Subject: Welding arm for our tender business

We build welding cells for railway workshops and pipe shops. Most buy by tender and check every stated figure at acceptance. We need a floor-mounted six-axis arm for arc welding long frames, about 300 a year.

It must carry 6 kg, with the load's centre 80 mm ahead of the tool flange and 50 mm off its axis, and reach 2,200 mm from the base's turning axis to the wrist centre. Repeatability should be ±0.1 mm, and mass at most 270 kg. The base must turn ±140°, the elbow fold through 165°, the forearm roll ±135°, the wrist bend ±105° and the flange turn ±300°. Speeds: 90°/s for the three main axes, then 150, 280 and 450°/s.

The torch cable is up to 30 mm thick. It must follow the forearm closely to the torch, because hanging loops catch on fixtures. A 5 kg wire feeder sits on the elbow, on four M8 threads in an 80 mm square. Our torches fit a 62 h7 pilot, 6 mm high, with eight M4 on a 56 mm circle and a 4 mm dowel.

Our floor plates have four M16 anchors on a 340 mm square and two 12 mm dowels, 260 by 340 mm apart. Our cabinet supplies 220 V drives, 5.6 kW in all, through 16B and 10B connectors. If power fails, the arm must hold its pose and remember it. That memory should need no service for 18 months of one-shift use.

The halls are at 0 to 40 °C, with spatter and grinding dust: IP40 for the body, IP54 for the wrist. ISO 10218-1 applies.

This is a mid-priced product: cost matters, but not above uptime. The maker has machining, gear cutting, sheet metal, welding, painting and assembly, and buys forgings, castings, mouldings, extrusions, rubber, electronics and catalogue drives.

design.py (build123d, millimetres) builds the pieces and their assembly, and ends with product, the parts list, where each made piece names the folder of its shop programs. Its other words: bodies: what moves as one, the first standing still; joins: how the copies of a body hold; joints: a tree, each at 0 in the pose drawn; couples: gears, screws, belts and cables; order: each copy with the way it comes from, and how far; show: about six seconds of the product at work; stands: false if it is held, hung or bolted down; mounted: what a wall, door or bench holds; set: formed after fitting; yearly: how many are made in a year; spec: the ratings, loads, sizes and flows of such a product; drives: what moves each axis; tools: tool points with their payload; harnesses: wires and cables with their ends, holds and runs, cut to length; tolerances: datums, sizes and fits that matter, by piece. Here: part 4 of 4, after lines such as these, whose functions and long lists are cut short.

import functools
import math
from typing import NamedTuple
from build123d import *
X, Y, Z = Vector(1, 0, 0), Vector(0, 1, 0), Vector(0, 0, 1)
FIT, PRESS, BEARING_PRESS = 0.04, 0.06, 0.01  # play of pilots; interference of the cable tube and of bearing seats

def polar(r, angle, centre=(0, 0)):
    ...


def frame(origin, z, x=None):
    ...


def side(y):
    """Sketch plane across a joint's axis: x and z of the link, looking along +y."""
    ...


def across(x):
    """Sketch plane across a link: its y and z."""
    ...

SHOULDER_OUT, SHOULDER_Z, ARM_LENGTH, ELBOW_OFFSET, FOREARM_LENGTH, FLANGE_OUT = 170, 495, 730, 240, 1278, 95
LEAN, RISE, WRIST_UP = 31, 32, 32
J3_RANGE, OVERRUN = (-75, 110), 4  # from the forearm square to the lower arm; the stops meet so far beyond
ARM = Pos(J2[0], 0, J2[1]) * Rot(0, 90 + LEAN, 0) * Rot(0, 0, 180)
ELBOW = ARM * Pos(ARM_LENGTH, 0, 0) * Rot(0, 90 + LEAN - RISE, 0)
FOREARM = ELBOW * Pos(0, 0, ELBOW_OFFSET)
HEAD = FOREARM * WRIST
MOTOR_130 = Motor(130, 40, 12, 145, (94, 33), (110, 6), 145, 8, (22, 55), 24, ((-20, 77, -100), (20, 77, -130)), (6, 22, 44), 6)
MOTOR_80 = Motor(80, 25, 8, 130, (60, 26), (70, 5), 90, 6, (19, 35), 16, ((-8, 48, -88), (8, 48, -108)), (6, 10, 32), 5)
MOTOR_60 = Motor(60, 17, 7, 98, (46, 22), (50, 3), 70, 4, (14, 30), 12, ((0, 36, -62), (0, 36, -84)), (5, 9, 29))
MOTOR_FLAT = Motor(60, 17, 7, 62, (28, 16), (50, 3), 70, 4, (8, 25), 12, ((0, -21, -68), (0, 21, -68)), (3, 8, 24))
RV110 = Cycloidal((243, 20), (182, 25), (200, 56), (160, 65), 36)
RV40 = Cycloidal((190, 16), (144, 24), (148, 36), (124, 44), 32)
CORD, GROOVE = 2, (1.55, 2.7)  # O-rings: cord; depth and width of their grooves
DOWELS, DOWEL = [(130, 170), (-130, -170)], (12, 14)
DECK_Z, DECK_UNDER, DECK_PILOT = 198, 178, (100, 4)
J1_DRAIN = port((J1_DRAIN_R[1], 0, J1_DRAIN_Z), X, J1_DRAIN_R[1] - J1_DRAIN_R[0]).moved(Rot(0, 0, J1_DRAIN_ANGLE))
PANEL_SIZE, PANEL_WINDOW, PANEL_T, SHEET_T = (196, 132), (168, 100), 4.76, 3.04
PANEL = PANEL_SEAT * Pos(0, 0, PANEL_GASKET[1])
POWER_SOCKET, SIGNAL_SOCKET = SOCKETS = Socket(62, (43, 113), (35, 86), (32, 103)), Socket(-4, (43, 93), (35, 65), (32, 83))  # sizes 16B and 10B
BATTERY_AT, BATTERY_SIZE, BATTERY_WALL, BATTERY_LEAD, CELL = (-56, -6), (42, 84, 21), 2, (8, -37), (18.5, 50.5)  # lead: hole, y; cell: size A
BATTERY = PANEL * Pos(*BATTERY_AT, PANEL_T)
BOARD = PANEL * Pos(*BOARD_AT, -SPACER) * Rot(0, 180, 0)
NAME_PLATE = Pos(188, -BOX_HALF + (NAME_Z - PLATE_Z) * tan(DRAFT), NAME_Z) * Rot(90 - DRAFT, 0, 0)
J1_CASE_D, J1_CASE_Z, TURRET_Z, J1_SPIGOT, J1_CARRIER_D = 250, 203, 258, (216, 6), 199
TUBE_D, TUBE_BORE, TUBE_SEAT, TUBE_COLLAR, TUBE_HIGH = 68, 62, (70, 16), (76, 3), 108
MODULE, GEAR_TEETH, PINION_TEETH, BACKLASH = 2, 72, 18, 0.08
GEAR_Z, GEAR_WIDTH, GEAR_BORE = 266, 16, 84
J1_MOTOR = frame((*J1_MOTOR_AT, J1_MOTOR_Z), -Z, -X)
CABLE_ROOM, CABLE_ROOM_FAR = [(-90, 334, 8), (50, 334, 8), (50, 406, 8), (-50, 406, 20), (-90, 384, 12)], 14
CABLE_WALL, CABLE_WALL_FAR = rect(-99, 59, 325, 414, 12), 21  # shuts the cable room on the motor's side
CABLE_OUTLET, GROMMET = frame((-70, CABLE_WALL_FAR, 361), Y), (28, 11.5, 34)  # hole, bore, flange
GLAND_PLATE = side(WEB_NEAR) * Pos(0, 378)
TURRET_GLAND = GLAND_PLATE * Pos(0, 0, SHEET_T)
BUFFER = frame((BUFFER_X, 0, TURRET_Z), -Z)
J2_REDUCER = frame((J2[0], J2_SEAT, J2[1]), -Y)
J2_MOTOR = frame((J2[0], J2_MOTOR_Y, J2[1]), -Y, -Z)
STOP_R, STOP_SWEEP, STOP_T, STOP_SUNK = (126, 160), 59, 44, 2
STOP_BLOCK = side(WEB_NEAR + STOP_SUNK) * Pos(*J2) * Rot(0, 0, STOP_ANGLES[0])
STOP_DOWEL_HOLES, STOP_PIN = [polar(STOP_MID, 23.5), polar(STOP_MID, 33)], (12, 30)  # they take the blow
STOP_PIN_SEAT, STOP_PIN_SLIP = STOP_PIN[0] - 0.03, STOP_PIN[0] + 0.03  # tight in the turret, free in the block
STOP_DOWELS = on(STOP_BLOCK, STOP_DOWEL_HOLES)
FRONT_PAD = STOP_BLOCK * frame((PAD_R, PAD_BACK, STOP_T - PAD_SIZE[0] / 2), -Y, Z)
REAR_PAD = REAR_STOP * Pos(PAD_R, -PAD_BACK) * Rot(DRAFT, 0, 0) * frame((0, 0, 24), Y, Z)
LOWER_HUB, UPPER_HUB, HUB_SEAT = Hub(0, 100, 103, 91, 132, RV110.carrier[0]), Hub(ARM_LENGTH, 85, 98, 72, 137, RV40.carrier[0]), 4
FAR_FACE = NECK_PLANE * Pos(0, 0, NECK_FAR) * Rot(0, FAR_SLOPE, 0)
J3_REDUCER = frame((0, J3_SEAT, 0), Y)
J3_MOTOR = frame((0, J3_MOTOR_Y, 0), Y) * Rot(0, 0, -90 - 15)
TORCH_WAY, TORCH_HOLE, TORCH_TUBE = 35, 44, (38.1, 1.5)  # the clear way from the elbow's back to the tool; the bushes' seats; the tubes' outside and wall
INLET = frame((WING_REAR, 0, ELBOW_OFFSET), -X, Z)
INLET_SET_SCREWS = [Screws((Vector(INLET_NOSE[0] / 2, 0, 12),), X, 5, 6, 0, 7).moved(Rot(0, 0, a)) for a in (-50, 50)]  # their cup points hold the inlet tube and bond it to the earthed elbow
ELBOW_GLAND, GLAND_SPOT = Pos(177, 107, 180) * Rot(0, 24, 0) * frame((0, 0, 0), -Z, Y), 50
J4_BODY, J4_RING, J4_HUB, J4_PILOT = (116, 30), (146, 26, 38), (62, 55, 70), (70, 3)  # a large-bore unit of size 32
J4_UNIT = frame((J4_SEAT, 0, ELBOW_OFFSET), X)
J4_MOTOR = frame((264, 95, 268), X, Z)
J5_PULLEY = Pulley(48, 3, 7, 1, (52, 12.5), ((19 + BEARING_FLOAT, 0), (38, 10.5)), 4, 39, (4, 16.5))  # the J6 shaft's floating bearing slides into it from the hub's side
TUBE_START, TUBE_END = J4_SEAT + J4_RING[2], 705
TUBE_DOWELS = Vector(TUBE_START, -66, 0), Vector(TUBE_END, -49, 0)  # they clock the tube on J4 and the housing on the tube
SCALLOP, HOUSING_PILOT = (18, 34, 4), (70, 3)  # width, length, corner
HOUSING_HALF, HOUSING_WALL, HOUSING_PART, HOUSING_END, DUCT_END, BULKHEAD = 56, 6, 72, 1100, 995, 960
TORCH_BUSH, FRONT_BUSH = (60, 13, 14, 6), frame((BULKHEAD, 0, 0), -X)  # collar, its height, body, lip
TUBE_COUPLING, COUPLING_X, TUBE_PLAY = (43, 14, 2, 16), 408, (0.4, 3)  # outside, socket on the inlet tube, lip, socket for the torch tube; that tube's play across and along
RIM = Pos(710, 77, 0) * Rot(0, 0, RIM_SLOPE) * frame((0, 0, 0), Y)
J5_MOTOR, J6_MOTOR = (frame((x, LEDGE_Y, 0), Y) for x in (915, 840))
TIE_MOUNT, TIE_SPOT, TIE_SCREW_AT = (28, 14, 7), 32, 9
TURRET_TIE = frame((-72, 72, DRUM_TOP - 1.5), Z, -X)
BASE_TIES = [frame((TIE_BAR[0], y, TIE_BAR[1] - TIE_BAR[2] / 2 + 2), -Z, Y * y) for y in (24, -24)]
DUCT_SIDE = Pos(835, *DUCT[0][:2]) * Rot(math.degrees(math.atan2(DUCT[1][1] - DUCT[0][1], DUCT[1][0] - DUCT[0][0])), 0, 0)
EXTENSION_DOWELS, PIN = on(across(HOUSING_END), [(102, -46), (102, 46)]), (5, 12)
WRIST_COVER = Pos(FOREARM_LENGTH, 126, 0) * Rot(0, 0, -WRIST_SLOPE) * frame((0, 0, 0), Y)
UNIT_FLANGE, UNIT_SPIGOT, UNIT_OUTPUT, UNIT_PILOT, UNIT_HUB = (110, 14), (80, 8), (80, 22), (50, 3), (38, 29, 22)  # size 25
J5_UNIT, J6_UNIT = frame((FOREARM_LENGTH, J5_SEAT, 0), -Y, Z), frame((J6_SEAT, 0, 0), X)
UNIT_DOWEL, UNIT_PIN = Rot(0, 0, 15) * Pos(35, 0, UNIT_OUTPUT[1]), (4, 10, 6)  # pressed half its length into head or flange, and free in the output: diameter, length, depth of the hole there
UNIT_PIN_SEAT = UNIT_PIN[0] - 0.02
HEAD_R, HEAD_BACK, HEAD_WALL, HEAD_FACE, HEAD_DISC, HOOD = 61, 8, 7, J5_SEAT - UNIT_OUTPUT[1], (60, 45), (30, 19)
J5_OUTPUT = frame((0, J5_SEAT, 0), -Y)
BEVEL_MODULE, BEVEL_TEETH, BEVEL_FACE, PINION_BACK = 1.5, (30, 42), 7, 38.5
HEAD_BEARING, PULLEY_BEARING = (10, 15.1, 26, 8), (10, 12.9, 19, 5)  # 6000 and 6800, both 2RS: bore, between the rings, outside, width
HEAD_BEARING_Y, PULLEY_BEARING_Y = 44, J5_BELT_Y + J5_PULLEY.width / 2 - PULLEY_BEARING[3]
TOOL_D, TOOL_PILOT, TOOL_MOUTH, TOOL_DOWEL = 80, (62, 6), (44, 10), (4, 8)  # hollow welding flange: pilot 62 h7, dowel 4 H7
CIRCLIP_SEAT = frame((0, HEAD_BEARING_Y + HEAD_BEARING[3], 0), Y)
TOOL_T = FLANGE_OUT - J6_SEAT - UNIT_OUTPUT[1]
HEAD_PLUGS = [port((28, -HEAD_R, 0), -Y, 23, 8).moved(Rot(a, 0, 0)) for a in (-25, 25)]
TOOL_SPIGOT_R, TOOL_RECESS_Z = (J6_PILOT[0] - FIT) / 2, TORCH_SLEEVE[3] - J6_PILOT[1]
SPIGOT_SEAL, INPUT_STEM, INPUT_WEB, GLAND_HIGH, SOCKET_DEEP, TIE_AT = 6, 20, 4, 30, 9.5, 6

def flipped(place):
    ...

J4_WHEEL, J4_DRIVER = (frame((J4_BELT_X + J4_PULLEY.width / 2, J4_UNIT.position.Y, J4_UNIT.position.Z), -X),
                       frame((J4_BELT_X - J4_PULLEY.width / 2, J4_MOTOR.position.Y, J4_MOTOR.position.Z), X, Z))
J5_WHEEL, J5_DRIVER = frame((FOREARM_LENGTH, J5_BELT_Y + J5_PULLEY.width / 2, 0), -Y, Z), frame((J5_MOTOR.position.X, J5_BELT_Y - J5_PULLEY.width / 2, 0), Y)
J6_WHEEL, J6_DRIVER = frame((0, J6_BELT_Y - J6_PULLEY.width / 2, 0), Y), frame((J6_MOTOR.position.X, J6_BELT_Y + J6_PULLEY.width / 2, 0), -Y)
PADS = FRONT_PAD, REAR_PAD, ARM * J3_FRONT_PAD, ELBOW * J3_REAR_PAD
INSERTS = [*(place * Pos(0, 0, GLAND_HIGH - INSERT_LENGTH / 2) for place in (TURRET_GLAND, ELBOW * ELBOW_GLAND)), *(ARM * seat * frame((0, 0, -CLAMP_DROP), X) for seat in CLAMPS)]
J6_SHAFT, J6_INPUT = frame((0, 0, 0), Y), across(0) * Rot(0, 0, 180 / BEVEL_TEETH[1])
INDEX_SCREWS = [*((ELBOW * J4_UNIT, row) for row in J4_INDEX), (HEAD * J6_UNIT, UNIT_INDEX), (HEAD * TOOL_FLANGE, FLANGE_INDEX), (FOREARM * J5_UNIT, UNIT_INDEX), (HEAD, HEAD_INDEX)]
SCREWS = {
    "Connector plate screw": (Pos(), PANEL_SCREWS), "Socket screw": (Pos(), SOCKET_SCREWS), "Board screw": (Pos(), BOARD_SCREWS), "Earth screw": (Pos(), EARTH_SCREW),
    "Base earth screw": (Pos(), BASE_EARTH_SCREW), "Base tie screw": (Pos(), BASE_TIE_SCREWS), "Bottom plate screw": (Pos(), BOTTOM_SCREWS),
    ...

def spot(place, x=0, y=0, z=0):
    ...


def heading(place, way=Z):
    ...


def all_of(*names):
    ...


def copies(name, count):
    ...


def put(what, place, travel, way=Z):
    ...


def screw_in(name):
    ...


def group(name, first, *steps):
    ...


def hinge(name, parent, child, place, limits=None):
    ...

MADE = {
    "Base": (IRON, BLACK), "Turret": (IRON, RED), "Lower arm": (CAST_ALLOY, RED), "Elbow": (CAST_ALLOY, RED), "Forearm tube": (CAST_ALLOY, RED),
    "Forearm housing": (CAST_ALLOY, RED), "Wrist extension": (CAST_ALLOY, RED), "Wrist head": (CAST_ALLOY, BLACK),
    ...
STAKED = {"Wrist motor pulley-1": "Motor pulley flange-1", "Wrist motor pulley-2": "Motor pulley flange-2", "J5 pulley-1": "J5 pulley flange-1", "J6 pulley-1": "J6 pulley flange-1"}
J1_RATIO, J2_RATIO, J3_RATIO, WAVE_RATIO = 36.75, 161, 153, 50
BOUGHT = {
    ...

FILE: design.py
    **{f"{name} O-ring": {"bought": f"ORING {d - 2 * GROOVE[0]:.0f}x{CORD}"} for name, d in (
        ("J1", J1_SPIGOT[0]), ("J2", RV110.spigot[0]), ("J3", RV40.spigot[0]), ("J6", UNIT_SPIGOT[0]), ("Large motor", MOTOR_130.pilot[0]), ("J3 motor", MOTOR_80.pilot[0]))},
    **{f"{name} bearing {which} ring": {"bought": f"BEARING {size}"} for name, size in (("Head", 6000), ("Pulley", 6800)) for which in ("inner", "outer")},
    **{name: {"bought": standard} for name, standard in (
        ("Bracket washer", "ISO7089 M6"), ("Motor plate washer", "ISO7089 M4"),
        ("Set screw", "ISO4026 M4x5"), ("J4 set screw", "ISO4026 M5x6"), ("Inlet set screw", "ISO4026 M5x6"), ("Pinion set screw", "ISO4026 M3x4"), ("Dowel", "ISO2338 5x12"))},
    "Index screw": {"bought": "ISO4762 M4x5", "finish": "zinc steel"},
    **{name: {"bought": f"ISO4762 M{row.size}x{row.length}", "finish": "zinc steel"} for name, (_, row) in SCREWS.items()}}

BODIES = {
    "base": ["Base-1"],
    "turret": ["Turret-1", "J1 reducer case-1", "J1 O-ring-1", "J1 lip seal-1", *copies("Large motor", 2), *copies("Large motor O-ring", 2), "Buffer bush-1", "J1 buffer-1", *copies("Pad sleeve", 4),
               "Grommet-1", *copies("Stop dowel", 2), "Earth lock washer-6", "Turret earth screw-1",
               "Gland plate-1", "Conduit gland-1", "Gland insert-1", "Gland nut-1", "Tie mount-1", "Stop block-1", *copies("Stop pad", 2), *copies("Grease plug", 2), "J2 reducer case-1", "J2 O-ring-1",
               *all_of("J1 case screw", "J1 motor screw", "Buffer screw", "Gland plate screw", "Turret tie screw", "Stop block screw", "Front pad screw", "Rear pad screw", "J2 case screw", "J2 motor screw")],
    "lower arm": ["Lower arm-1", "J2 reducer carrier-1", "J3 reducer carrier-1", "Grease plug-3", *copies("J2 washer plate", 3), *copies("J3 washer plate", 2), *copies("Conduit clamp", 2),
                  "Gland insert-3", "Gland insert-4", *copies("Hub O-ring", 2), "Grease plug-5", "Stop pad-3", "Pad sleeve-5", "Pad sleeve-6", *all_of("J2 hub screw", "J3 hub screw", "Clamp screw", "J3 front pad screw")],
    "elbow": ["Elbow-1", "J3 reducer case-1", "J3 O-ring-1", "J3 motor-1", "J3 motor O-ring-1", "Grease plug-4", "J3 cover-1", "Side cover-1", "Rear cover-1", "Rear torch bush-1",
              "Earth lock washer-7", "Earth lock washer-8", "Conduit gland-2", "J4 circular spline-1", "J4 motor-1", "J4 motor bracket-1", *copies("Bracket washer", 2), "J4 belt-1",
              "Stop pad-4", "Pad sleeve-7", "Pad sleeve-8", "Gland insert-2", "Inlet tube-1", "Tube coupling-1", *copies("Inlet set screw", 2), *all_of("Inlet screw"),
              *all_of("J3 case screw", "J3 motor screw", "J3 cover screw", "J3 rear pad screw", "Elbow earth screw", "Side cover screw", "Rear cover screw", "J4 unit screw", "J4 motor screw", "J4 bracket screw")],
    "forearm": ["Forearm tube-1", "J4 output ring-1", "Cable sleeve-1", "Forearm housing-1", "Inspection plug-1", "Forearm cover-1", *copies("Wrist motor", 2), *copies("Motor plate", 2),
                "J5 belt-1", "J6 belt-1", "Torch tube-1", "Front torch bush-1", "Earth lock washer-9", "Wrist extension-1", "Dowel-1", "Extension dowel-1", *copies("Tube dowel", 2), *copies("Index screw", 2), "Index screw-5",
                "Wrist cover-1", "Wrist unit housing-1", "Forearm gasket-1", "Wrist gasket-1", *copies("Motor plate washer", 8),
                *all_of("Tube screw", "Housing screw", "Forearm cover screw", "Motor plate screw", "Forearm earth screw", "J5 motor screw", "J6 motor screw", "Extension screw",
                        "Short extension screw", "Wrist cover screw", "J5 unit screw")],
    "wrist": ["Wrist head-1", "Wrist unit output-1", "J6 unit housing-1", "Head bearing outer ring-1", "Head circlip-1", "Index screw-3", "Index screw-6",
              "Wrist dowel-1", "Head O-ring-1", "J6 O-ring-1", *copies("Head grease plug", 2), *all_of("Head screw", "J6 unit screw")],
    "flange": ["Tool flange-1", "J6 unit output-1", "Torch sleeve-1", "Sleeve O-ring-1", "Index screw-4", "Wrist dowel-2", *all_of("Tool flange screw")],
    "J1 gear": ["Centre gear-1", "J1 reducer input-1", *all_of("Centre gear screw")],
    "J1 rotor": ["Large motor rotor-1", "J1 pinion-1", "J1 pinion screw-1"],
    "J2 rotor": ["Large motor rotor-2", "J2 input gear-1", "J2 input screw-1"],
    "J3 rotor": ["J3 motor rotor-1", "J3 input gear-1", "J3 input screw-1"],
    "J4 wave": ["J4 wave generator-1", "J4 pulley-1", "J4 set screw-1"],
    "J4 rotor": ["J4 motor rotor-1", "J4 motor pulley-1", "Set screw-1"],
    "J5 wave": ["Wrist wave generator-1", "J5 pulley-1", "J5 pulley flange-1", "Set screw-4", "Pulley bearing outer ring-1"],
    "J5 rotor": ["Wrist motor rotor-1", "Wrist motor pulley-1", "Motor pulley flange-1", "Set screw-2"],
    "J6 wave": ["J6 wave generator-1", "Wheel shim-1", "Bevel wheel-1", "Set screw-5"],
    "J6 shaft": ["J6 shaft-1", "Pinion spacer-1", "Pinion shim-1", "Bevel pinion-1", "Pinion set screw-1", "J6 pulley-1", "J6 pulley flange-1", "Pinion key-1", "Pulley key-1", "Pulley spacer-1", "Pulley washer-1", "J6 pulley screw-1",
                 "Head bearing inner ring-1", "Pulley bearing inner ring-1"],
    "J6 rotor": ["Wrist motor rotor-2", "Wrist motor pulley-2", "Motor pulley flange-2", "Set screw-3"]}

JOINTS = [
    hinge("J1", "base", "turret", Pos(0, 0, TURRET_Z), [-155, 155]),
    hinge("J2", "turret", "lower arm", flipped(J2_REDUCER), [-130 - LEAN, 68 - LEAN]),
    hinge("J3", "lower arm", "elbow", flipped(ELBOW * J3_REDUCER), [a + LEAN - RISE for a in J3_RANGE]),
    hinge("J4", "elbow", "forearm", ELBOW * J4_UNIT, [-153, 153]),
    hinge("J5", "forearm", "wrist", FOREARM * J5_UNIT, [-130 - WRIST_UP, 120 - WRIST_UP]),
    hinge("J6", "wrist", "flange", HEAD * J6_UNIT, [-360, 360]),
    *(hinge(name, parent, name, place) for name, parent, place in (
        ("J1 gear", "turret", Pos(0, 0, GEAR_Z)), ("J1 rotor", "turret", J1_MOTOR), ("J2 rotor", "turret", flipped(J2_MOTOR)), ("J3 rotor", "elbow", ELBOW * J3_MOTOR),
        ("J4 wave", "elbow", ELBOW * J4_UNIT), ("J4 rotor", "elbow", ELBOW * J4_MOTOR), ("J5 wave", "forearm", FOREARM * J5_UNIT), ("J5 rotor", "forearm", flipped(FOREARM * J5_MOTOR)),
        ("J6 wave", "wrist", HEAD * J6_UNIT), ("J6 shaft", "wrist", HEAD * J6_SHAFT * Pos(0, 0, HEAD_BEARING_Y)), ("J6 rotor", "forearm", FOREARM * J6_MOTOR)))]

COUPLES = [
    {"follows": "J1 gear", "drive": "J1", "ratio": -J1_RATIO, "between": ["J1 reducer input-1", "J1 reducer carrier-1"], "unit": True},
    {"follows": "J1 rotor", "drive": "J1 gear", "ratio": GEAR_TEETH / PINION_TEETH, "between": ["J1 pinion-1", "Centre gear-1"]},
    {"follows": "J2 rotor", "drive": "J2", "ratio": J2_RATIO, "between": ["J2 input gear-1", "J2 reducer carrier-1"], "unit": True},
    {"follows": "J3 rotor", "drive": "J3", "ratio": J3_RATIO, "between": ["J3 input gear-1", "J3 reducer carrier-1"], "unit": True},
    {"follows": "J4 wave", "drive": "J4", "ratio": -WAVE_RATIO, "between": ["J4 wave generator-1", "J4 output ring-1"], "unit": True},
    {"follows": "J4 rotor", "drive": "J4 wave", "between": ["J4 motor pulley-1", "J4 pulley-1"], "belt": "J4 belt-1"},
    {"follows": "J5 wave", "drive": "J5", "ratio": -WAVE_RATIO, "between": ["Wrist wave generator-1", "Wrist unit output-1"], "unit": True},
    {"follows": "J5 rotor", "drive": "J5 wave", "between": ["Wrist motor pulley-1", "J5 pulley-1"], "belt": "J5 belt-1"},
    {"follows": "J6 wave", "drive": "J6", "ratio": -WAVE_RATIO, "between": ["J6 wave generator-1", "J6 unit output-1"], "unit": True},
    {"follows": "J6 shaft", "drive": "J6 wave", "ratio": -BEVEL_TEETH[1] / BEVEL_TEETH[0], "between": ["Bevel pinion-1", "Bevel wheel-1"]},
    {"follows": "J6 rotor", "drive": "J6 shaft", "between": ["Wrist motor pulley-2", "J6 pulley-1"], "belt": "J6 belt-1"}]  # the motor also makes up J5's own turn

# Last of all, J1 to J3 and the wrist head are filled with grease: in at one plug, through the gears, and out at the other.
ORDER = [
    group("J1 reducer", ["J1 reducer case-1", "J1 reducer carrier-1", "J1 reducer input-1"], put("J1 O-ring-1", Pos(), 20), put("Centre gear-1", Pos(), 30), screw_in("Centre gear screw")),
    group("buffer", ["Buffer bush-1"], put("J1 buffer-1", BUFFER, 60)),
    group("turret", ["Turret-1"], put("J1 lip seal-1", Pos(), 60, -Z), put("@J1 reducer", Pos(), 60, -Z), screw_in("J1 case screw"),
          put("Grease plug-1", Pos(), 20, -Y), put("Grease plug-2", Pos(), 20, Y), put("@buffer", BUFFER, 10), screw_in("Buffer screw")),
    {"put": ["Base-1"]}, put("Grease plug-6", Pos(), 20, J1_DRAIN.way), put(["Tie mount-2", "Tie mount-3"], Pos(), 30, -Z), screw_in("Base tie screw"), put("Earth lock washer-5", Pos(), 10, -Z), screw_in("Base earth screw"),
    put("Cable tube-1", Pos(), 40), put("Deck O-ring-1", Pos(), 120), put("@turret", Pos(), 130), screw_in("J1 carrier screw"),
    group("J1 motor", ["Large motor-1", "Large motor rotor-1"], put("Large motor O-ring-1", J1_MOTOR, 60), put("J1 pinion-1", J1_MOTOR, 40), screw_in("J1 pinion screw")),
    put("@J1 motor", Pos(), 100), screw_in("J1 motor screw"),
    group("J2 reducer", ["J2 reducer case-1", "J2 reducer carrier-1"], put("J2 O-ring-1", J2_REDUCER, 40, -Z)), put("@J2 reducer", J2_REDUCER, 80), screw_in("J2 case screw"),
    group("J2 motor", ["Large motor-2", "Large motor rotor-2"], put("Large motor O-ring-2", J2_MOTOR, 60), put("J2 input gear-1", J2_MOTOR, 50), screw_in("J2 input screw")),
    put("@J2 motor", J2_MOTOR, 130, -Z), screw_in("J2 motor screw"),
    put(copies("Stop dowel", 2), STOP_BLOCK, 20), put("Stop block-1", STOP_BLOCK, 20), screw_in("Stop block screw"), put("Stop pad-1", FRONT_PAD, 10), put(copies("Pad sleeve", 2), FRONT_PAD, 32), screw_in("Front pad screw"),
    put("Stop pad-2", REAR_PAD, 10), put(["Pad sleeve-3", "Pad sleeve-4"], REAR_PAD, 32), screw_in("Rear pad screw"),
    group("gland plate", ["Gland plate-1"], put("Conduit gland-1", GLAND_PLATE, 20), put("Gland nut-1", GLAND_PLATE, 20, -Z)), put("@gland plate", GLAND_PLATE, 30), screw_in("Gland plate screw"),
    put("Tie mount-1", TURRET_TIE, 10), screw_in("Turret tie screw"), put("Earth lock washer-6", Pos(), 10), screw_in("Turret earth screw"),
    group("lower arm", ["Lower arm-1"], *({"put": [f"Conduit clamp-{k + 1}"], "path": [heading(ARM, Y * -0.5), heading(ARM, X * x), heading(ARM, Y * 80)]} for k, x in enumerate((-60, 70))),
          put("Stop pad-3", PADS[2], 10), put(["Pad sleeve-5", "Pad sleeve-6"], PADS[2], 32), screw_in("J3 front pad screw"), put("Grease plug-5", ARM, 20, X),
          screw_in("Clamp screw"), put("Grease plug-3", ARM, 20, Y), put(copies("Hub O-ring", 2), ARM, 20, -Y)),  # the clamps are drawn tight only once the harness and its inserts are in
    put("@lower arm", ARM, 60, Y), put(copies("J2 washer plate", 3), ARM, 100, Y), screw_in("J2 hub screw"),
    group("J3 reducer", ["J3 reducer case-1", "J3 reducer carrier-1"], put("J3 O-ring-1", ELBOW, 40, -Y)),
    group("J3 motor", ["J3 motor-1", "J3 motor rotor-1"], put("J3 motor O-ring-1", ELBOW, 50, Y), put("J3 input gear-1", ELBOW, 40, Y), screw_in("J3 input screw")),
    group("J4 unit", ["J4 circular spline-1", "J4 output ring-1", "J4 wave generator-1"], put("J4 pulley-1", ELBOW, 30, -X), put("J4 set screw-1", ELBOW * J4_WHEEL, 15, X)),
    group("J4 motor", ["J4 motor-1", "J4 motor rotor-1"], put("J4 motor bracket-1", ELBOW, 40, X), screw_in("J4 motor screw"), put("J4 motor pulley-1", ELBOW, 30, X), put("Set screw-1", ELBOW * J4_DRIVER, 14, X)),
    group("elbow", ["Elbow-1"], put("Grease plug-4", ELBOW, 20, -Y), put(["Earth lock washer-7", "Earth lock washer-8"], ELBOW, 10, Y), screw_in("Elbow earth screw"),
          put("@J3 reducer", ELBOW, 80, Y), screw_in("J3 case screw"), put("@J3 motor", ELBOW, 220, -Y), screw_in("J3 motor screw"),
          put("@J4 unit", ELBOW, 100, X), screw_in("J4 unit screw"), put("@J4 motor", ELBOW, 110, Y),
          {"put": ["J4 belt-1"], "in_place": "threaded"},  # an endless belt, hooked over both pulleys with the motor slid back
          put(copies("Bracket washer", 2), ELBOW, 10), screw_in("J4 bracket screw"),
          put("Conduit gland-2", ELBOW * ELBOW_GLAND, 20), put("Stop pad-4", PADS[3], 10), put(["Pad sleeve-7", "Pad sleeve-8"], PADS[3], 32), screw_in("J3 rear pad screw")),
    put("@elbow", ARM, 60, -Y), put(copies("J3 washer plate", 2), ARM, 70, Y), screw_in("J3 hub screw"),
    put("Gland insert-1", TURRET_GLAND, 45), put("Gland insert-2", ELBOW * ELBOW_GLAND, 45),
    *({"put": [f"Gland insert-{k}"], "path": [heading(ARM, X * x), heading(ARM, Y * 80)]} for k, x in ((3, -60), (4, 70))),
    put("Rear torch bush-1", ELBOW * INLET, 20), screw_in("Inlet screw"), put("Cable sleeve-1", FOREARM, 125, X),
    group("inlet tube", ["Inlet tube-1"], put("Tube coupling-1", FOREARM, 20, X)), put("@inlet tube", FOREARM, 280, X),
    *(put(f"Inlet set screw-{k + 1}", ELBOW * INLET, 10, row.way) for k, row in enumerate(INLET_SET_SCREWS)),
    put("Tube dowel-1", FOREARM, 15, X), put("Forearm tube-1", FOREARM, 70, X), screw_in("Tube screw"),
    group("housing", ["Forearm housing-1"], put("Tube dowel-2", FOREARM, 15, -X), {"put": ["Front torch bush-1"], "path": [heading(FOREARM, X * -40), heading(FOREARM, Y * 180)]},
          put("Torch tube-1", FOREARM, 280, -X)), put("@housing", FOREARM, 300, X),
    *({"put": all_of("Housing screw")[k:k + 3], "path": [heading(FOREARM, X * -50), heading(FOREARM, Z * z)]} for k, z in ((0, 50), (3, -50))),
    put("Earth lock washer-9", FOREARM * DUCT_SIDE, 10), screw_in("Forearm earth screw"), put("Inspection plug-1", FOREARM, 15, -Z), put(["Dowel-1", "Extension dowel-1"], FOREARM, 15, X),
    put("Wrist extension-1", FOREARM, 20, X), screw_in("Extension screw"), screw_in("Short extension screw"),
    *(group(f"flanged {wheel}", [wheel], put(STAKED[wheel], place, 10, -Z)) for wheel, place in zip(STAKED, (FOREARM * J5_DRIVER, FOREARM * J6_DRIVER, FOREARM * J5_WHEEL, HEAD * J6_WHEEL))),
    group("J5 unit", ["Wrist unit housing-1", "Wrist unit output-1", "Wrist wave generator-1"], put("@flanged J5 pulley-1", FOREARM, 20, Y), put("Set screw-4", FOREARM * J5_WHEEL, 15, X)),
    put("@J5 unit", FOREARM, 50, -Y), screw_in("J5 unit screw"),
    group("J6 unit", ["J6 unit housing-1", "J6 unit output-1", "J6 wave generator-1"], put("J6 O-ring-1", HEAD, 30, -X),
          put("Wheel shim-1", HEAD, 10, -X), put("Bevel wheel-1", HEAD, 20, -X), put("Set screw-5", HEAD * J6_INPUT, 15, X)),
    # Both bearings are pressed onto the bare shaft. The one in the head locates it; the other floats in the J5 pulley, on anti-fretting paste.
    group("J6 shaft", ["J6 shaft-1"], put(["Pulley bearing outer ring-1", "Pulley bearing inner ring-1"], HEAD, 25, Y), put(["Head bearing outer ring-1", "Head bearing inner ring-1"], HEAD, 35, -Y),
          put("Pinion spacer-1", HEAD, 25, -Y), put("Pinion shim-1", HEAD, 20, -Y), put("Pinion key-1", HEAD, 10, X)),
    group("head", ["Wrist head-1"], put("Wrist dowel-1", HEAD, 15, Y), put("Head O-ring-1", HEAD, 60, X), *(put(f"Head grease plug-{k + 1}", HEAD, 12, row.way) for k, row in enumerate(HEAD_PLUGS)),
          put("Bevel pinion-1", HEAD, 100, X), put("@J6 shaft", HEAD, 50, Y), put("Head circlip-1", HEAD, 75, Y),
          put("Pinion set screw-1", HEAD, 70, X), put("@J6 unit", HEAD, 60, X), screw_in("J6 unit screw")),
    group("torch sleeve", ["Torch sleeve-1"], put("Sleeve O-ring-1", HEAD, 75, -X)), group("tool flange", ["Tool flange-1"], put("Wrist dowel-2", HEAD, 15, -X)),
    put("@head", HEAD, 80, -Y), screw_in("Head screw"), put("@torch sleeve", HEAD, 90, X), put("@tool flange", HEAD, 15, X), screw_in("Tool flange screw"),
    put("Pulley spacer-1", HEAD, 40, Y), put("Pulley key-1", HEAD, 10, X),
    put("@flanged J6 pulley-1", HEAD, 40, Y), put("Pulley washer-1", HEAD, 30, Y), screw_in("J6 pulley screw"),
    *(group(f"J{k + 4} motor", [f"Wrist motor-{k}", f"Wrist motor rotor-{k}"], put(f"Motor plate-{k}", FOREARM, 30, Y), screw_in(f"J{k + 4} motor screw"),
            put(f"@flanged Wrist motor pulley-{k}", FOREARM, 25, Y), put(f"Set screw-{k + 1}", FOREARM, 15, X)) for k in (1, 2)),
    put("@J5 motor", FOREARM, 130, Y), put("@J6 motor", FOREARM, 130, Y), {"put": ["J5 belt-1"], "in_place": "threaded"}, {"put": ["J6 belt-1"], "in_place": "threaded"},  # the belts' loops pass through the extension
    put(copies("Motor plate washer", 8), FOREARM, 30, Y), screw_in("Motor plate screw"),
    put("Wrist gasket-1", FOREARM * WRIST_COVER, 15), put("Wrist cover-1", FOREARM * WRIST_COVER, 15), screw_in("Wrist cover screw"),
    put("Grommet-1", CABLE_OUTLET, 20),  # round the turret's harness
    group("connector plate", ["Connector plate-1"], put(["Power socket-1", "Signal socket-1"], PANEL, 20), screw_in("Socket screw"), put(copies("Earth lock washer", 4), PANEL, 5, -Z), screw_in("Earth screw"),
          put("Battery box-1", PANEL, 20), screw_in("Battery box screw"), put(copies("Board spacer", 4), BOARD, 10), put("Encoder board-1", BOARD, 10), screw_in("Board screw")),
    put("Connector gasket-1", PANEL, 10), put("@connector plate", PANEL, 45), screw_in("Connector plate screw"),
    put(copies("Backup cell", 2), PANEL, 30), put("Battery lid-1", PANEL, 15), screw_in("Battery lid screw"), put("Bottom plate-1", Pos(), 20, -Z), screw_in("Bottom plate screw"),
    put("Forearm gasket-1", FOREARM * RIM, 50), put("Forearm cover-1", FOREARM * RIM, 50), screw_in("Forearm cover screw"), put("J3 cover-1", ELBOW * FAR_FACE, 60), screw_in("J3 cover screw"),
    put("Side cover-1", ELBOW, 15, Y), screw_in("Side cover screw"), put("Rear cover-1", ELBOW, 40, -X), screw_in("Rear cover screw"), put("Name plate-1", NAME_PLATE, 10),
    *(put(f"Index screw-{k + 1}", place, 8, row.way) for k, (place, row) in enumerate(INDEX_SCREWS))]

# The controller's cabinet holds the six drives, the brake outputs and the stop circuit, which cuts the drives and drops the brakes. The cables end at the base's two sockets.
# Rails: 220 V three-phase from each drive, 9.5 / 9.5 / 5.5 / 2.6 / 1 / 1 A for J1 to J6 (three times that at peak, but 1.8 times at J2, whose torque is capped); 24 V, 2.9 A in all, from the brake outputs;
# 5 V, 0.6 A from the controller through the board's fuse to the encoders, trimmed to 5.2 V at the signal socket for the long leads; 3.6 V, 0.6 mA to their turn counters while that is off,
# from two cells in the box outside, each through its own diode: 8 Ah, two years of one-shift use, and one is changed while the other holds.
# The phases of J1 to J3 lie on the power socket's 40 A contacts, all else on its 10 A ones.
# The cabinet also holds the mains breaker, and each drive guards its motor against overload.
# Connector plate, base, turret, elbow and forearm have earth wires of 2.5 mm2. From gland to gland the wires lie in an insulating sleeve, which parts them from the lower arm.
# A spiral wrap over that sleeve guards the two loops against chafing and spatter; the runs leave it out
# Each motor has six loose fine-stranded cores for phases, earth and brake, which bear 1600 degrees of twist a metre, and a thin screened encoder cable, which bears 500.
# At J1 they rise 300 along the axis from a slack, greased loop on the base's floor.
# Through J4 the wrist's five leads are tied at both ends to the inlet tube, which stands still; they turn in the next 350, round the acetal torch tube.
# Each harness is made and tested on the bench. The arm's plugs pass the full-bore glands one by one, and slit inserts then close these; the wrist's leads plug on in the elbow.
# The screens' drain wires go from each encoder's case to the board's screen bus, which lies on the earthed connector plate and goes on through the signal socket.
POWER = {1: (1.5, 9.5, 0.8), 2: (1.5, 9.5, 0.8), 3: (0.75, 5.5, 0.4), 4: (0.5, 2.6, 0.3), 5: (0.25, 1, 0.3), 6: (0.25, 1, 0.3)}  # mm2, motor's and brake's amps
POWER_CORES = [("U{}", "brown"), ("V{}", "black"), ("W{}", "grey"), ("PE", "green-yellow"), ("BRAKE{}+", "red"), ("BRAKE{}-", "blue")]
ENCODER_CORES = [("+5V", "red", 0.1), ("GND", "black", 0.1), ("D{}+", "blue", 0.02), ("D{}-", "violet", 0.02), ("SCREEN", "screen", 0), ("VBAT", "brown", 0.001)]
ENCODER_PLUGS, WRIST_AXES = {"J2": (1, 2), "J3": (3, 4, 5, 6)}, (5, 6)
SIGNAL_CORES = [("+5V_IN", "AWG22 red", 0.6), ("GND", "AWG22 black", 0.6), *((f"D{axis}{pole}", f"AWG26 {colour}", 0.02) for axis in POWER for pole, colour in (("+", "blue"), ("-", "violet"))),
                *[("SCREEN", "AWG22 grey", 0)] * 2]
CONTACT_PITCH, CONTACT_ROWS = 4.5, {1: 27, 2: 12, 3: -3, 4: -15, 5: -20, 6: -25}
POWER_WIRE, ENCODER_CABLE = "{} mm2 flex PTFE 600 V {}", {"kind": "5x0.08 screened twisted-pair PTFE robot cable", "d": 4}
EARTH_WIRE = POWER_WIRE.format(2.5, "green-yellow")
INLINE_PLUGS, INLINE_AT = {"m": ("Wrist power", "Mini-Fit"), "e": ("Wrist signal", "Micro-Fit")}, (195, 46)  # harness and plug; x, and the diameter round the inlet tube on which they lie
J4_LEADS = {"m5": (45, 150), "m6": (22, 75), "e6": (-22, 76), "e5": (-45, 152), "earth": (-70, 78)}  # angle round the torch tube; length from the last tie
LEAD_TIES, LEAD_WRAP, LEAD_LIFT = (250, 404, 756), 90, 2  # x of the ties; a quarter turn between the first two lays the leads against the inlet tube


def plug(copy, kind, place, motor, k, out):
    return {"on": copy, "by": kind, "at": spot(place * Pos(motor.sockets[k]) * Pos(out * motor.socket / 2)), "out": heading(place, out), "row": heading(place, Z.cross(out)),
            "keyed": "by its lead's length and axis label"}


def hold(word, copy, place, along):
    return {**({word: copy} if copy else {}), "at": spot(place), "along": heading(place, along)}


def earth(name, k, out):
    place, row = SCREWS[name]
    return {"on": f"{name}-{k}", "by": "ring M4", "at": spot(place * Pos(row.points[k - 1])), "out": heading(place, out), "row": heading(place, row.way)}


def beside_tube(x, angle, d=TORCH_TUBE[0]):
    return FOREARM * Pos(x, *polar(d / 2 + LEAD_LIFT, angle))


def j4_ties(lead):
    angle, (back, middle, front) = J4_LEADS[lead][0], LEAD_TIES
    return {f"{lead} back": {**hold("tie", "Inlet tube-1", beside_tube(back, angle - LEAD_WRAP), X), "after": "Inlet set screw-2"},
            f"{lead} middle": {**hold("tie", "Tube coupling-1", beside_tube(middle, angle, TUBE_COUPLING[0]), X), "after": "Inlet set screw-2"},
            f"{lead} front": {**hold("tie", "Torch tube-1", beside_tube(front, angle), X), "after": "Housing screw-6"}}


def through_j4(lead, *start):
    """A lead's runs: taut on the inlet tube; in a thin conduit of its own, with a little slack, where it winds round the torch tube; and on to its end."""
    (angle, last), (back, middle, front) = J4_LEADS[lead], LEAD_TIES
    sleeve = {"cover": "sleeve"} if lead.startswith("m") else {}
    return [{"via": [*start, f"{lead} back", 158, spot(beside_tube((back + middle) / 2, angle - LEAD_WRAP / 2)), f"{lead} middle"], **sleeve},
            {"via": [f"{lead} middle", 359, spot(beside_tube((middle + front) / 2, angle - 55, 52)), f"{lead} front"], "cover": "conduit 5"},
            {"via": [f"{lead} front", last, lead], **sleeve}]


def motor_wires(axis, *ends):
    """A motor's cores between two ends, each a name and the number of pins before this motor's."""
    size, amps, brake = POWER[axis]
    return [[net.format(axis), *(f"{end}.{before + k + 1}" for end, before in ends), POWER_WIRE.format(size, colour), (amps, amps, amps, 0, brake, brake)[k]]
            for k, (net, colour) in enumerate(POWER_CORES)]


def encoder_cable(axis, *ends):
    return {**ENCODER_CABLE, "from": ends[0][0], "to": ends[1][0],
            "cores": [[net.format(axis), *(str(before + k + 1) for _, before in ends), colour, load] for k, (net, colour, load) in enumerate(ENCODER_CORES)]}


def far_end(kind, axis):
    return (f"wrist {kind}", 6 * WRIST_AXES.index(axis)) if axis in WRIST_AXES else (f"{kind}{axis}", 0)


def inline(kind, out, mate):
    angle = sum(J4_LEADS[f"{kind}{axis}"][0] for axis in WRIST_AXES) / 2 - LEAD_WRAP
    place = beside_tube(INLINE_AT[0], angle, INLINE_AT[1]) * Rot(angle, 0, 0)
    return {f"wrist {kind}": {"on": "Inlet tube-1", "by": f"{INLINE_PLUGS[kind][1]} 2x6", "at": spot(place), "out": heading(place, out), "row": heading(place, Z),
                              "mates": f"{mate}.wrist {kind}", "after": "Inlet set screw-2"}}


def harness(name, after, board_plug, ends, holds, runs, bond):
    axes = ENCODER_PLUGS[board_plug]
    contacts = {str(6 * axis + k - 5): spot(PANEL, POWER_SOCKET.x + (k - 2.5) * CONTACT_PITCH, CONTACT_ROWS[axis], PANEL_T - SOCKET_DEEP) for axis in axes for k in range(6)}
    socket_end = {"on": "Power socket-1", "by": "ferrule", "at": [sum(c) / len(contacts) for c in zip(*contacts.values())], "out": [-1, 0, 0], "pins": contacts}
    return {"name": name, "after": after, "ends": {"socket": socket_end, "board": {"board": "Encoder board-1", "ref": board_plug}, **ends}, "holds": holds, "runs": runs,
            "cables": [encoder_cable(axis, ("board", 6 * n), far_end("e", axis)) for n, axis in enumerate(axes)],
            "wires": [*(wire for axis in axes for wire in motor_wires(axis, ("socket", 6 * axis - 6), far_end("m", axis))), ["PE", "plate earth.1", f"{bond}.1", EARTH_WIRE]]}


def wrist_harness(kind):
    (name, family), leads = INLINE_PLUGS[kind], [f"{kind}{axis}" for axis in WRIST_AXES]
    motors = {lead: plug(f"Wrist motor-{n + 1}", f"{family} 2x3", FOREARM * (J5_MOTOR, J6_MOTOR)[n], MOTOR_FLAT, "me".index(kind), -X) for n, lead in enumerate(leads)}
    links = [(axis, far_end(kind, axis), (lead, 0)) for axis, lead in zip(WRIST_AXES, leads)]
    return {"name": name, "after": "Cable sleeve-1", "ends": {**inline(kind, X, "Arm"), **motors}, "holds": {tie: at for lead in leads for tie, at in j4_ties(lead).items()},
            "runs": [run for lead in leads for run in through_j4(lead, f"wrist {kind}", 47)],
            **({"wires": [wire for link in links for wire in motor_wires(*link)]} if kind == "m" else {"cables": [encoder_cable(*link) for link in links]})}


def tied(k, place, way, bundle=13):
    return hold("tie", f"Tie mount-{k}", place * Pos(-TIE_AT, 0, TIE_MOUNT[2] + bundle / 2), way)


HARNESSES = [
    harness("Turret", "Wrist cover-1", "J2",
            {**{f"{end}{axis}": plug(f"Large motor-{axis}", kind, place, MOTOR_130, k, X) for axis, place in ((1, J1_MOTOR), (2, J2_MOTOR)) for k, (end, kind) in enumerate((("m", "M17 6"), ("e", "M12 8")))},
             "plate earth": earth("Earth screw", 3, -Y), "turret earth": earth("Turret earth screw", 1, Y)},
            {"bar": tied(2, BASE_TIES[0], -Y), "outlet": hold("by", "Grommet-1", CABLE_OUTLET * Pos(0, 0, (CABLE_ROOM_FAR - CABLE_WALL_FAR) / 2), Z), "drum": tied(1, TURRET_TIE, -Y)},
            [["socket", 180, "bar"], ["board", 185, "bar"], ["plate earth", 195, "bar"],
             {"via": ["bar", 892, [60, 75, 35], [0, 115, 22], [-85, 92, 18], [-108, 35, 18], [-50, 10, 18], [-4, 10, 45], [-10, 10, 170], [-10, 8, 280], [-14, -8, 345], [-55, -18, 366], "outlet", 58, "drum"],
              "cover": "sleeve"},
             {"via": ["drum", 170, "m1"], "cover": "sleeve"}, ["drum", 195, "e1"], {"via": ["drum", 130, "m2"], "cover": "sleeve"}, ["drum", 120, "e2"], ["drum", 65, "turret earth"]],
            "turret earth"),

    harness("Arm", "J3 hub screw-6", "J3",
            {**{f"{end}{axis}": plug(copy, kinds[k], place, motor, k, Y) for k, end in enumerate("me") for axis, copy, place, motor, kinds in (
                (3, "J3 motor-1", ELBOW * J3_MOTOR, MOTOR_80, ("M17 6", "M12 8")), (4, "J4 motor-1", ELBOW * J4_MOTOR, MOTOR_60, ("Mini-Fit 2x3", "Micro-Fit 2x3")))},
             **inline("m", -X, "Wrist power"), **inline("e", -X, "Wrist signal"), "plate earth": earth("Earth screw", 4, Z), "elbow earth": earth("Elbow earth screw", 1, -Z)},
            {"bar": tied(3, BASE_TIES[1], Y),
             **{name: hold("by", f"Gland insert-{k + 1}", INSERTS[k], way) for k, (name, way) in enumerate((("turret", Z), ("elbow", -Z), ("lower", Z), ("upper", Z)))},
             "fork": hold(None, None, ELBOW * Pos(184, 66, 226), Vector(*polar(1, 245)))},
            [["socket", 185, "bar"], ["board", 165, [190, -45, 85], "bar"], ["plate earth", 195, "bar"],
             {"via": ["bar", 910, [60, -75, 35], [0, -115, 22], [-85, -92, 18], [-105, -35, 18], [-45, -10, 18], [4, -10, 45], [10, -10, 160], [10, -8, 280], [8, -10, 345], "turret"],
              "cover": "braid"},
             {"via": ["turret", 480, [-10, -200, 378], [-110, -280, 410], [-185, -240, 480], "lower", 550, spot(ARM, 350, 207), "upper", 490, spot(ELBOW, 10, 215, 0), spot(ELBOW, 65, 240, 45), spot(ELBOW, 128, 175, 85), "elbow"],
              "cover": "sleeve"},  # gland to gland, with a loop at each hub
             ["elbow", 91, "fork"],
             {"via": ["fork", 320, spot(ELBOW, 195, 32, 195), spot(ELBOW, 215, -25, 140), "m3"], "cover": "sleeve"}, ["fork", 340, spot(ELBOW, 190, 30, 197), spot(ELBOW, 200, -45, 140), "e3"],
             {"via": ["fork", 90, spot(ELBOW, 185, 32, 235), spot(ELBOW, 198, 24, 258), "m4"], "cover": "sleeve"},
             ["fork", 265, spot(ELBOW, 185, 22, 196), spot(ELBOW, 182, -35, 200), spot(ELBOW, 182, -55, 250), spot(ELBOW, 182, -25, 280), "e4"],
             ["fork", 175, spot(ELBOW, 190, 28, 198), spot(ELBOW, 185, -30, 200), "elbow earth"],
             ["fork", 80, spot(ELBOW, 165, 32, 216), "wrist m"], ["fork", 115, spot(ELBOW, 158, 18, 212), "wrist e"]],
            "elbow earth"),
    wrist_harness("m"), wrist_harness("e"),
    {"name": "Forearm earth", "after": "@inlet tube", "ends": {"elbow": earth("Elbow earth screw", 2, -Z), "earth": earth("Forearm earth screw", 1, -X)}, "holds": j4_ties("earth"),
     "runs": through_j4("earth", "elbow", 90), "wires": [["PE", "elbow.1", "earth.1", EARTH_WIRE]]},
    {"name": "Signal", "after": "Board screw-1",
     "ends": {"socket": {"on": "Signal socket-1", "by": "ferrule", "at": spot(PANEL, SIGNAL_SOCKET.x, 10, PANEL_T - SOCKET_DEEP), "out": [-1, 0, 0],
                         "pins": {str(k + 1): spot(PANEL, SIGNAL_SOCKET.x + (k % 2 - 0.5) * CONTACT_PITCH, 10 + (3.5 - k // 2) * CONTACT_PITCH, PANEL_T - SOCKET_DEEP) for k in range(len(SIGNAL_CORES))}},
              "board": {"board": "Encoder board-1", "ref": "J1"}},
     "runs": [{"via": ["socket", 100, "board"], "cover": "twisted"}],
     "wires": [[net, f"socket.{k + 1}", f"board.{k + 1}", *wire] for k, (net, *wire) in enumerate(SIGNAL_CORES)]},
    *({"name": f"Backup {k}", "after": "Board screw-1",
       "ends": {"box": {"on": "Battery box-1", "by": "lead", "at": spot(BATTERY, 0, BATTERY_LEAD[1] + y, -PANEL_T - 1), "out": [-1, 0, 0], "row": [0, 1, 0], "pitch": 1.6},
                "board": {"board": "Encoder board-1", "ref": f"BT{k}"}},
       "runs": [["box", 70, "board"]], "wires": [[f"CELL{k}", "box.1", "board.1", "AWG26 red", 0.001], ["GND", "box.2", "board.2", "AWG26 black", 0.001]]} for k, y in ((1, 1.5), (2, -1.5))),
    {"name": "Earth", "after": "Earth screw-1",
     "ends": {"socket": {"on": "Power socket-1", "by": "ferrule", "at": spot(PANEL, POWER_SOCKET.x, -37, PANEL_T - SOCKET_DEEP), "out": [-1, 0, 0]}, "stud": earth("Earth screw", 1, Z)},
     "runs": [["socket", 110, "stud"]], "wires": [["PE", "socket.1", "stud.1", EARTH_WIRE]]},
    {"name": "Base earth", "after": "Connector gasket-1", "ends": {"plate": earth("Earth screw", 2, -Y), "base": earth("Base earth screw", 1, X)},
     "runs": [["plate", 190, "base"]], "wires": [["PE", "plate.1", "base.1", EARTH_WIRE]]}]


def held(datums, *features):
    return {"general": "ISO 2768-mK", "datums": datums, "features": list(features)}


def fit(place, z, d, zone=None, size="H7"):
    """A bore or spigot that is held to a fit, z along the axis of place; a datum has no position zone."""
    return {"at": spot(place, 0, 0, z), "d": d, "size": size, **({"position": zone} if zone else {})}


def register(place, z, d, out):
    """Datums A and B: the face of place, out from a pilot's rim, and that pilot."""
    return [spot(place, *polar(d / 2 + out, 8)), spot(place, d / 2, 0, z)]


def true_face(place, r, band):
    return {"at": spot(place, *polar(r, 8)), "place": band}


DECK, TUBE_BACK, TUBE_FRONT, HEAD_FOOT = Pos(0, 0, DECK_Z), across(TUBE_START), across(TUBE_END), frame((0, HEAD_FACE, 0), Y)
LOWER_SEAT, UPPER_SEAT = (side(hub.face + HUB_SEAT) * Pos(hub.x, 0) for hub in (LOWER_HUB, UPPER_HUB))
BEARING_SEAT, FLOATING_SEAT = [-0.011, 0.01], [-0.01, 0.011]  # M7 and H7 on the bearings' sizes
TOLERANCES = {
    "Base": held(register(DECK, -2, DECK_PILOT[0], 40), fit(DECK, -2, DECK_PILOT[0]), fit(DECK, -12, TUBE_SEAT[0], 0.05), *(fit(Pos(*p), 6, DOWEL[0], 0.1) for p in DOWELS)),
    "Turret": held(register(J2_REDUCER, -10, RV110.spigot[0], 8), fit(J2_REDUCER, -10, RV110.spigot[0]), fit(J2_MOTOR, 4, MOTOR_130.pilot[0], 0.05),
                   fit(Pos(0, 0, TURRET_Z), 4, J1_SPIGOT[0], 0.06), fit(J1_MOTOR, 4, MOTOR_130.pilot[0], 0.06), *(fit(frame(p, Y), 5, STOP_PIN_SEAT, 0.035) for p in STOP_DOWELS)),
    "Stop block": held([spot(Pos(*polar(STOP_R[0] + 3, 45)))], *(fit(Pos(*p), 5, STOP_PIN_SLIP, 0.02) for p in STOP_DOWEL_HOLES)),
    "Lower arm": held(register(LOWER_SEAT, 2, LOWER_HUB.seat, -2), fit(LOWER_SEAT, 2, LOWER_HUB.seat), fit(UPPER_SEAT, 2, UPPER_HUB.seat, 0.1), true_face(UPPER_SEAT, 55, 0.08)),
    "Elbow": held(register(J3_REDUCER, -10, RV40.spigot[0], 6), fit(J3_REDUCER, -10, RV40.spigot[0]), fit(J3_MOTOR, 4, MOTOR_80.pilot[0], 0.05),
                  fit(J4_UNIT, 12, J4_BODY[0], 0.1), fit(INLET, -4, TORCH_HOLE, 0.2)),
    "Forearm tube": held(register(TUBE_BACK, 2, J4_PILOT[0], 10), fit(TUBE_BACK, 2, J4_PILOT[0]), fit(TUBE_FRONT, -2, HOUSING_PILOT[0], 0.1), fit(frame(TUBE_DOWELS[0], X), 3, PIN[0], 0.04)),
    "Forearm housing": held([[HOUSING_END, 128, 50]], *(fit(frame(p, X), -3, PIN[0], 0.05) for p in EXTENSION_DOWELS),
                            fit(TUBE_FRONT, -1.5, HOUSING_PILOT[0] - FIT, 0.1, "h7"), fit(FRONT_BUSH, -3, TORCH_HOLE, 0.2)),
    "Wrist extension": held([[HOUSING_END, 128, 50]], *(fit(frame(p, X), 3, PIN[0], 0.03) for p in EXTENSION_DOWELS), fit(J5_UNIT, -5, UNIT_SPIGOT[0], 0.1), true_face(J5_UNIT, 58, 0.05)),
    # The bevels' axes meet within 0.04; their shims take up what is left of the two mounting distances.
    "Wrist head": held(register(HEAD_FOOT, 1, UNIT_PILOT[0] - FIT, 3), fit(HEAD_FOOT, 1, UNIT_PILOT[0] - FIT, size="h7"), fit(J5_OUTPUT * UNIT_DOWEL, 3, UNIT_PIN_SEAT, 0.03),
                       fit(CIRCLIP_SEAT, -4, HEAD_BEARING[2] - BEARING_PRESS, 0.02, BEARING_SEAT), true_face(side(HEAD_BEARING_Y), 12, 0.05),
                       fit(J6_UNIT, -6, UNIT_SPIGOT[0], 0.06), true_face(J6_UNIT, 46, 0.05)),
    "J5 pulley": held([[J5_PULLEY.bores[1][0] / 2 - 3, 0, J5_PULLEY.bores[1][1]], [0, J5_PULLEY.bores[1][0] / 2, 15]], fit(Pos(), 15, J5_PULLEY.bores[1][0]),
                      fit(Pos(), 2.5, J5_PULLEY.bores[0][0], 0.04, FLOATING_SEAT)),
    "Tool flange": held(register(Pos(), -1, 2 * TOOL_SPIGOT_R, 2), fit(Pos(), -1, 2 * TOOL_SPIGOT_R, size="h7"), fit(Pos(), TOOL_T - 3, TOOL_PILOT[0], 0.04, "h7"),
                        fit(UNIT_DOWEL, 3 - UNIT_OUTPUT[1], UNIT_PIN_SEAT, 0.03))}

product = {
    "name": "Six-axis long-reach industrial robot arm, 6 kg, 2200 mm",
    "yearly": 300,
    "pieces": {**{name: {"folder": name.lower().replace(" ", "_"), "material": material, "finish": finish, **({"set": True} if f"{name}-1" in STAKED else {})}
                  for name, (material, finish) in MADE.items()}, **BOUGHT},
    "bodies": BODIES,
    "joins": [["Cable tube-1", "Base-1", "press"], ["J1 lip seal-1", "Turret-1", "press"], ["Name plate-1", "Base-1", "glue"],
              ["Grommet-1", "Turret-1", "press"], ["Tube coupling-1", "Inlet tube-1", "glue"], ["Front torch bush-1", "Forearm housing-1", "press"], ["Torch tube-1", "Front torch bush-1", "press"],
              *([wheel, flange, "stake"] for wheel, flange in STAKED.items()), *([f"Gland insert-{k}", f"Conduit gland-{k}", "press"] for k in (1, 2)),
              ["Dowel-1", "Forearm housing-1", "press"], ["Extension dowel-1", "Forearm housing-1", "press"], ["Tube dowel-1", "J4 output ring-1", "press"], ["Tube dowel-2", "Forearm housing-1", "press"],  # dowels m6 in H7, drawn at their nominal size
              ["Stop dowel-1", "Turret-1", "press"], ["Stop dowel-2", "Turret-1", "press"], ["Wrist dowel-1", "Wrist head-1", "press"], ["Wrist dowel-2", "Tool flange-1", "press"],
              ["Head bearing outer ring-1", "Wrist head-1", "press"], ["Head bearing inner ring-1", "J6 shaft-1", "press"], ["Head circlip-1", "Wrist head-1", "snap"],
              ["Pulley bearing inner ring-1", "J6 shaft-1", "press"]],
    "joints": JOINTS,
    "couples": COUPLES,
    # Motor torque x ratio x 0.85; at J4 to J6 less the belts' loss and the wave generators' drag of 0.35, 0.17 and 0.17 N m.
    # The rated figures hold to 3000 rpm at the motor. Top speed lasts a second or so, from end to end of the range, and draws on the threefold overload.
    # J2's drive could reach 2600, but the controller caps it at 1600 to spare J1's bearing.
    "drives": [{"joint": "J1", "by": ["Large motor-1", "Large motor rotor-1"], "rated": 790, "peak": 2300, "speed": 106, "brake": True},
               {"joint": "J2", "by": ["Large motor-2", "Large motor rotor-2"], "rated": 870, "peak": 1600, "speed": 135, "brake": True},
               {"joint": "J3", "by": ["J3 motor-1", "J3 motor rotor-1"], "rated": 410, "peak": 1020, "speed": 128, "brake": True},
               {"joint": "J4", "by": ["J4 motor-1", "J4 motor rotor-1"], "rated": 68, "peak": 200, "speed": 168, "brake": True},
               {"joint": "J5", "by": ["Wrist motor-1", "Wrist motor rotor-1"], "rated": 13.5, "peak": 50, "speed": 324, "brake": True},
               {"joint": "J6", "by": ["Wrist motor-2", "Wrist motor rotor-2"], "rated": 8, "peak": 33, "speed": 504, "brake": True, "with": "J5"}],
    "tools": [{"on": "Tool flange-1", "at": spot(HEAD, FLANGE_OUT), "payload_kg": 6}],
    "harnesses": HARNESSES,
    "tolerances": TOLERANCES,
    "order": ORDER,
    "show": [{"move": {"J1": -35, "J2": -70, "J3": -5, "J5": -80}, "seconds": 1.5},
             {"move": {"J1": 15, "J2": -78, "J3": 8, "J4": 35, "J5": -70, "J6": 120}, "seconds": 2, "steady": True},
             {"move": {"J1": 70, "J2": -25, "J3": -15, "J4": -125, "J5": 50, "J6": -250}, "seconds": 1.5},
             {"move": {"J1": 0, "J2": 0, "J3": 0, "J4": 0, "J5": 0, "J6": 0}, "seconds": 1.5}],
    "stands": False,
    "mounted": ["Base-1"],
    "spec": {"grams": 237000, "volts": 220, "watts": 5600, "ip": 40}}
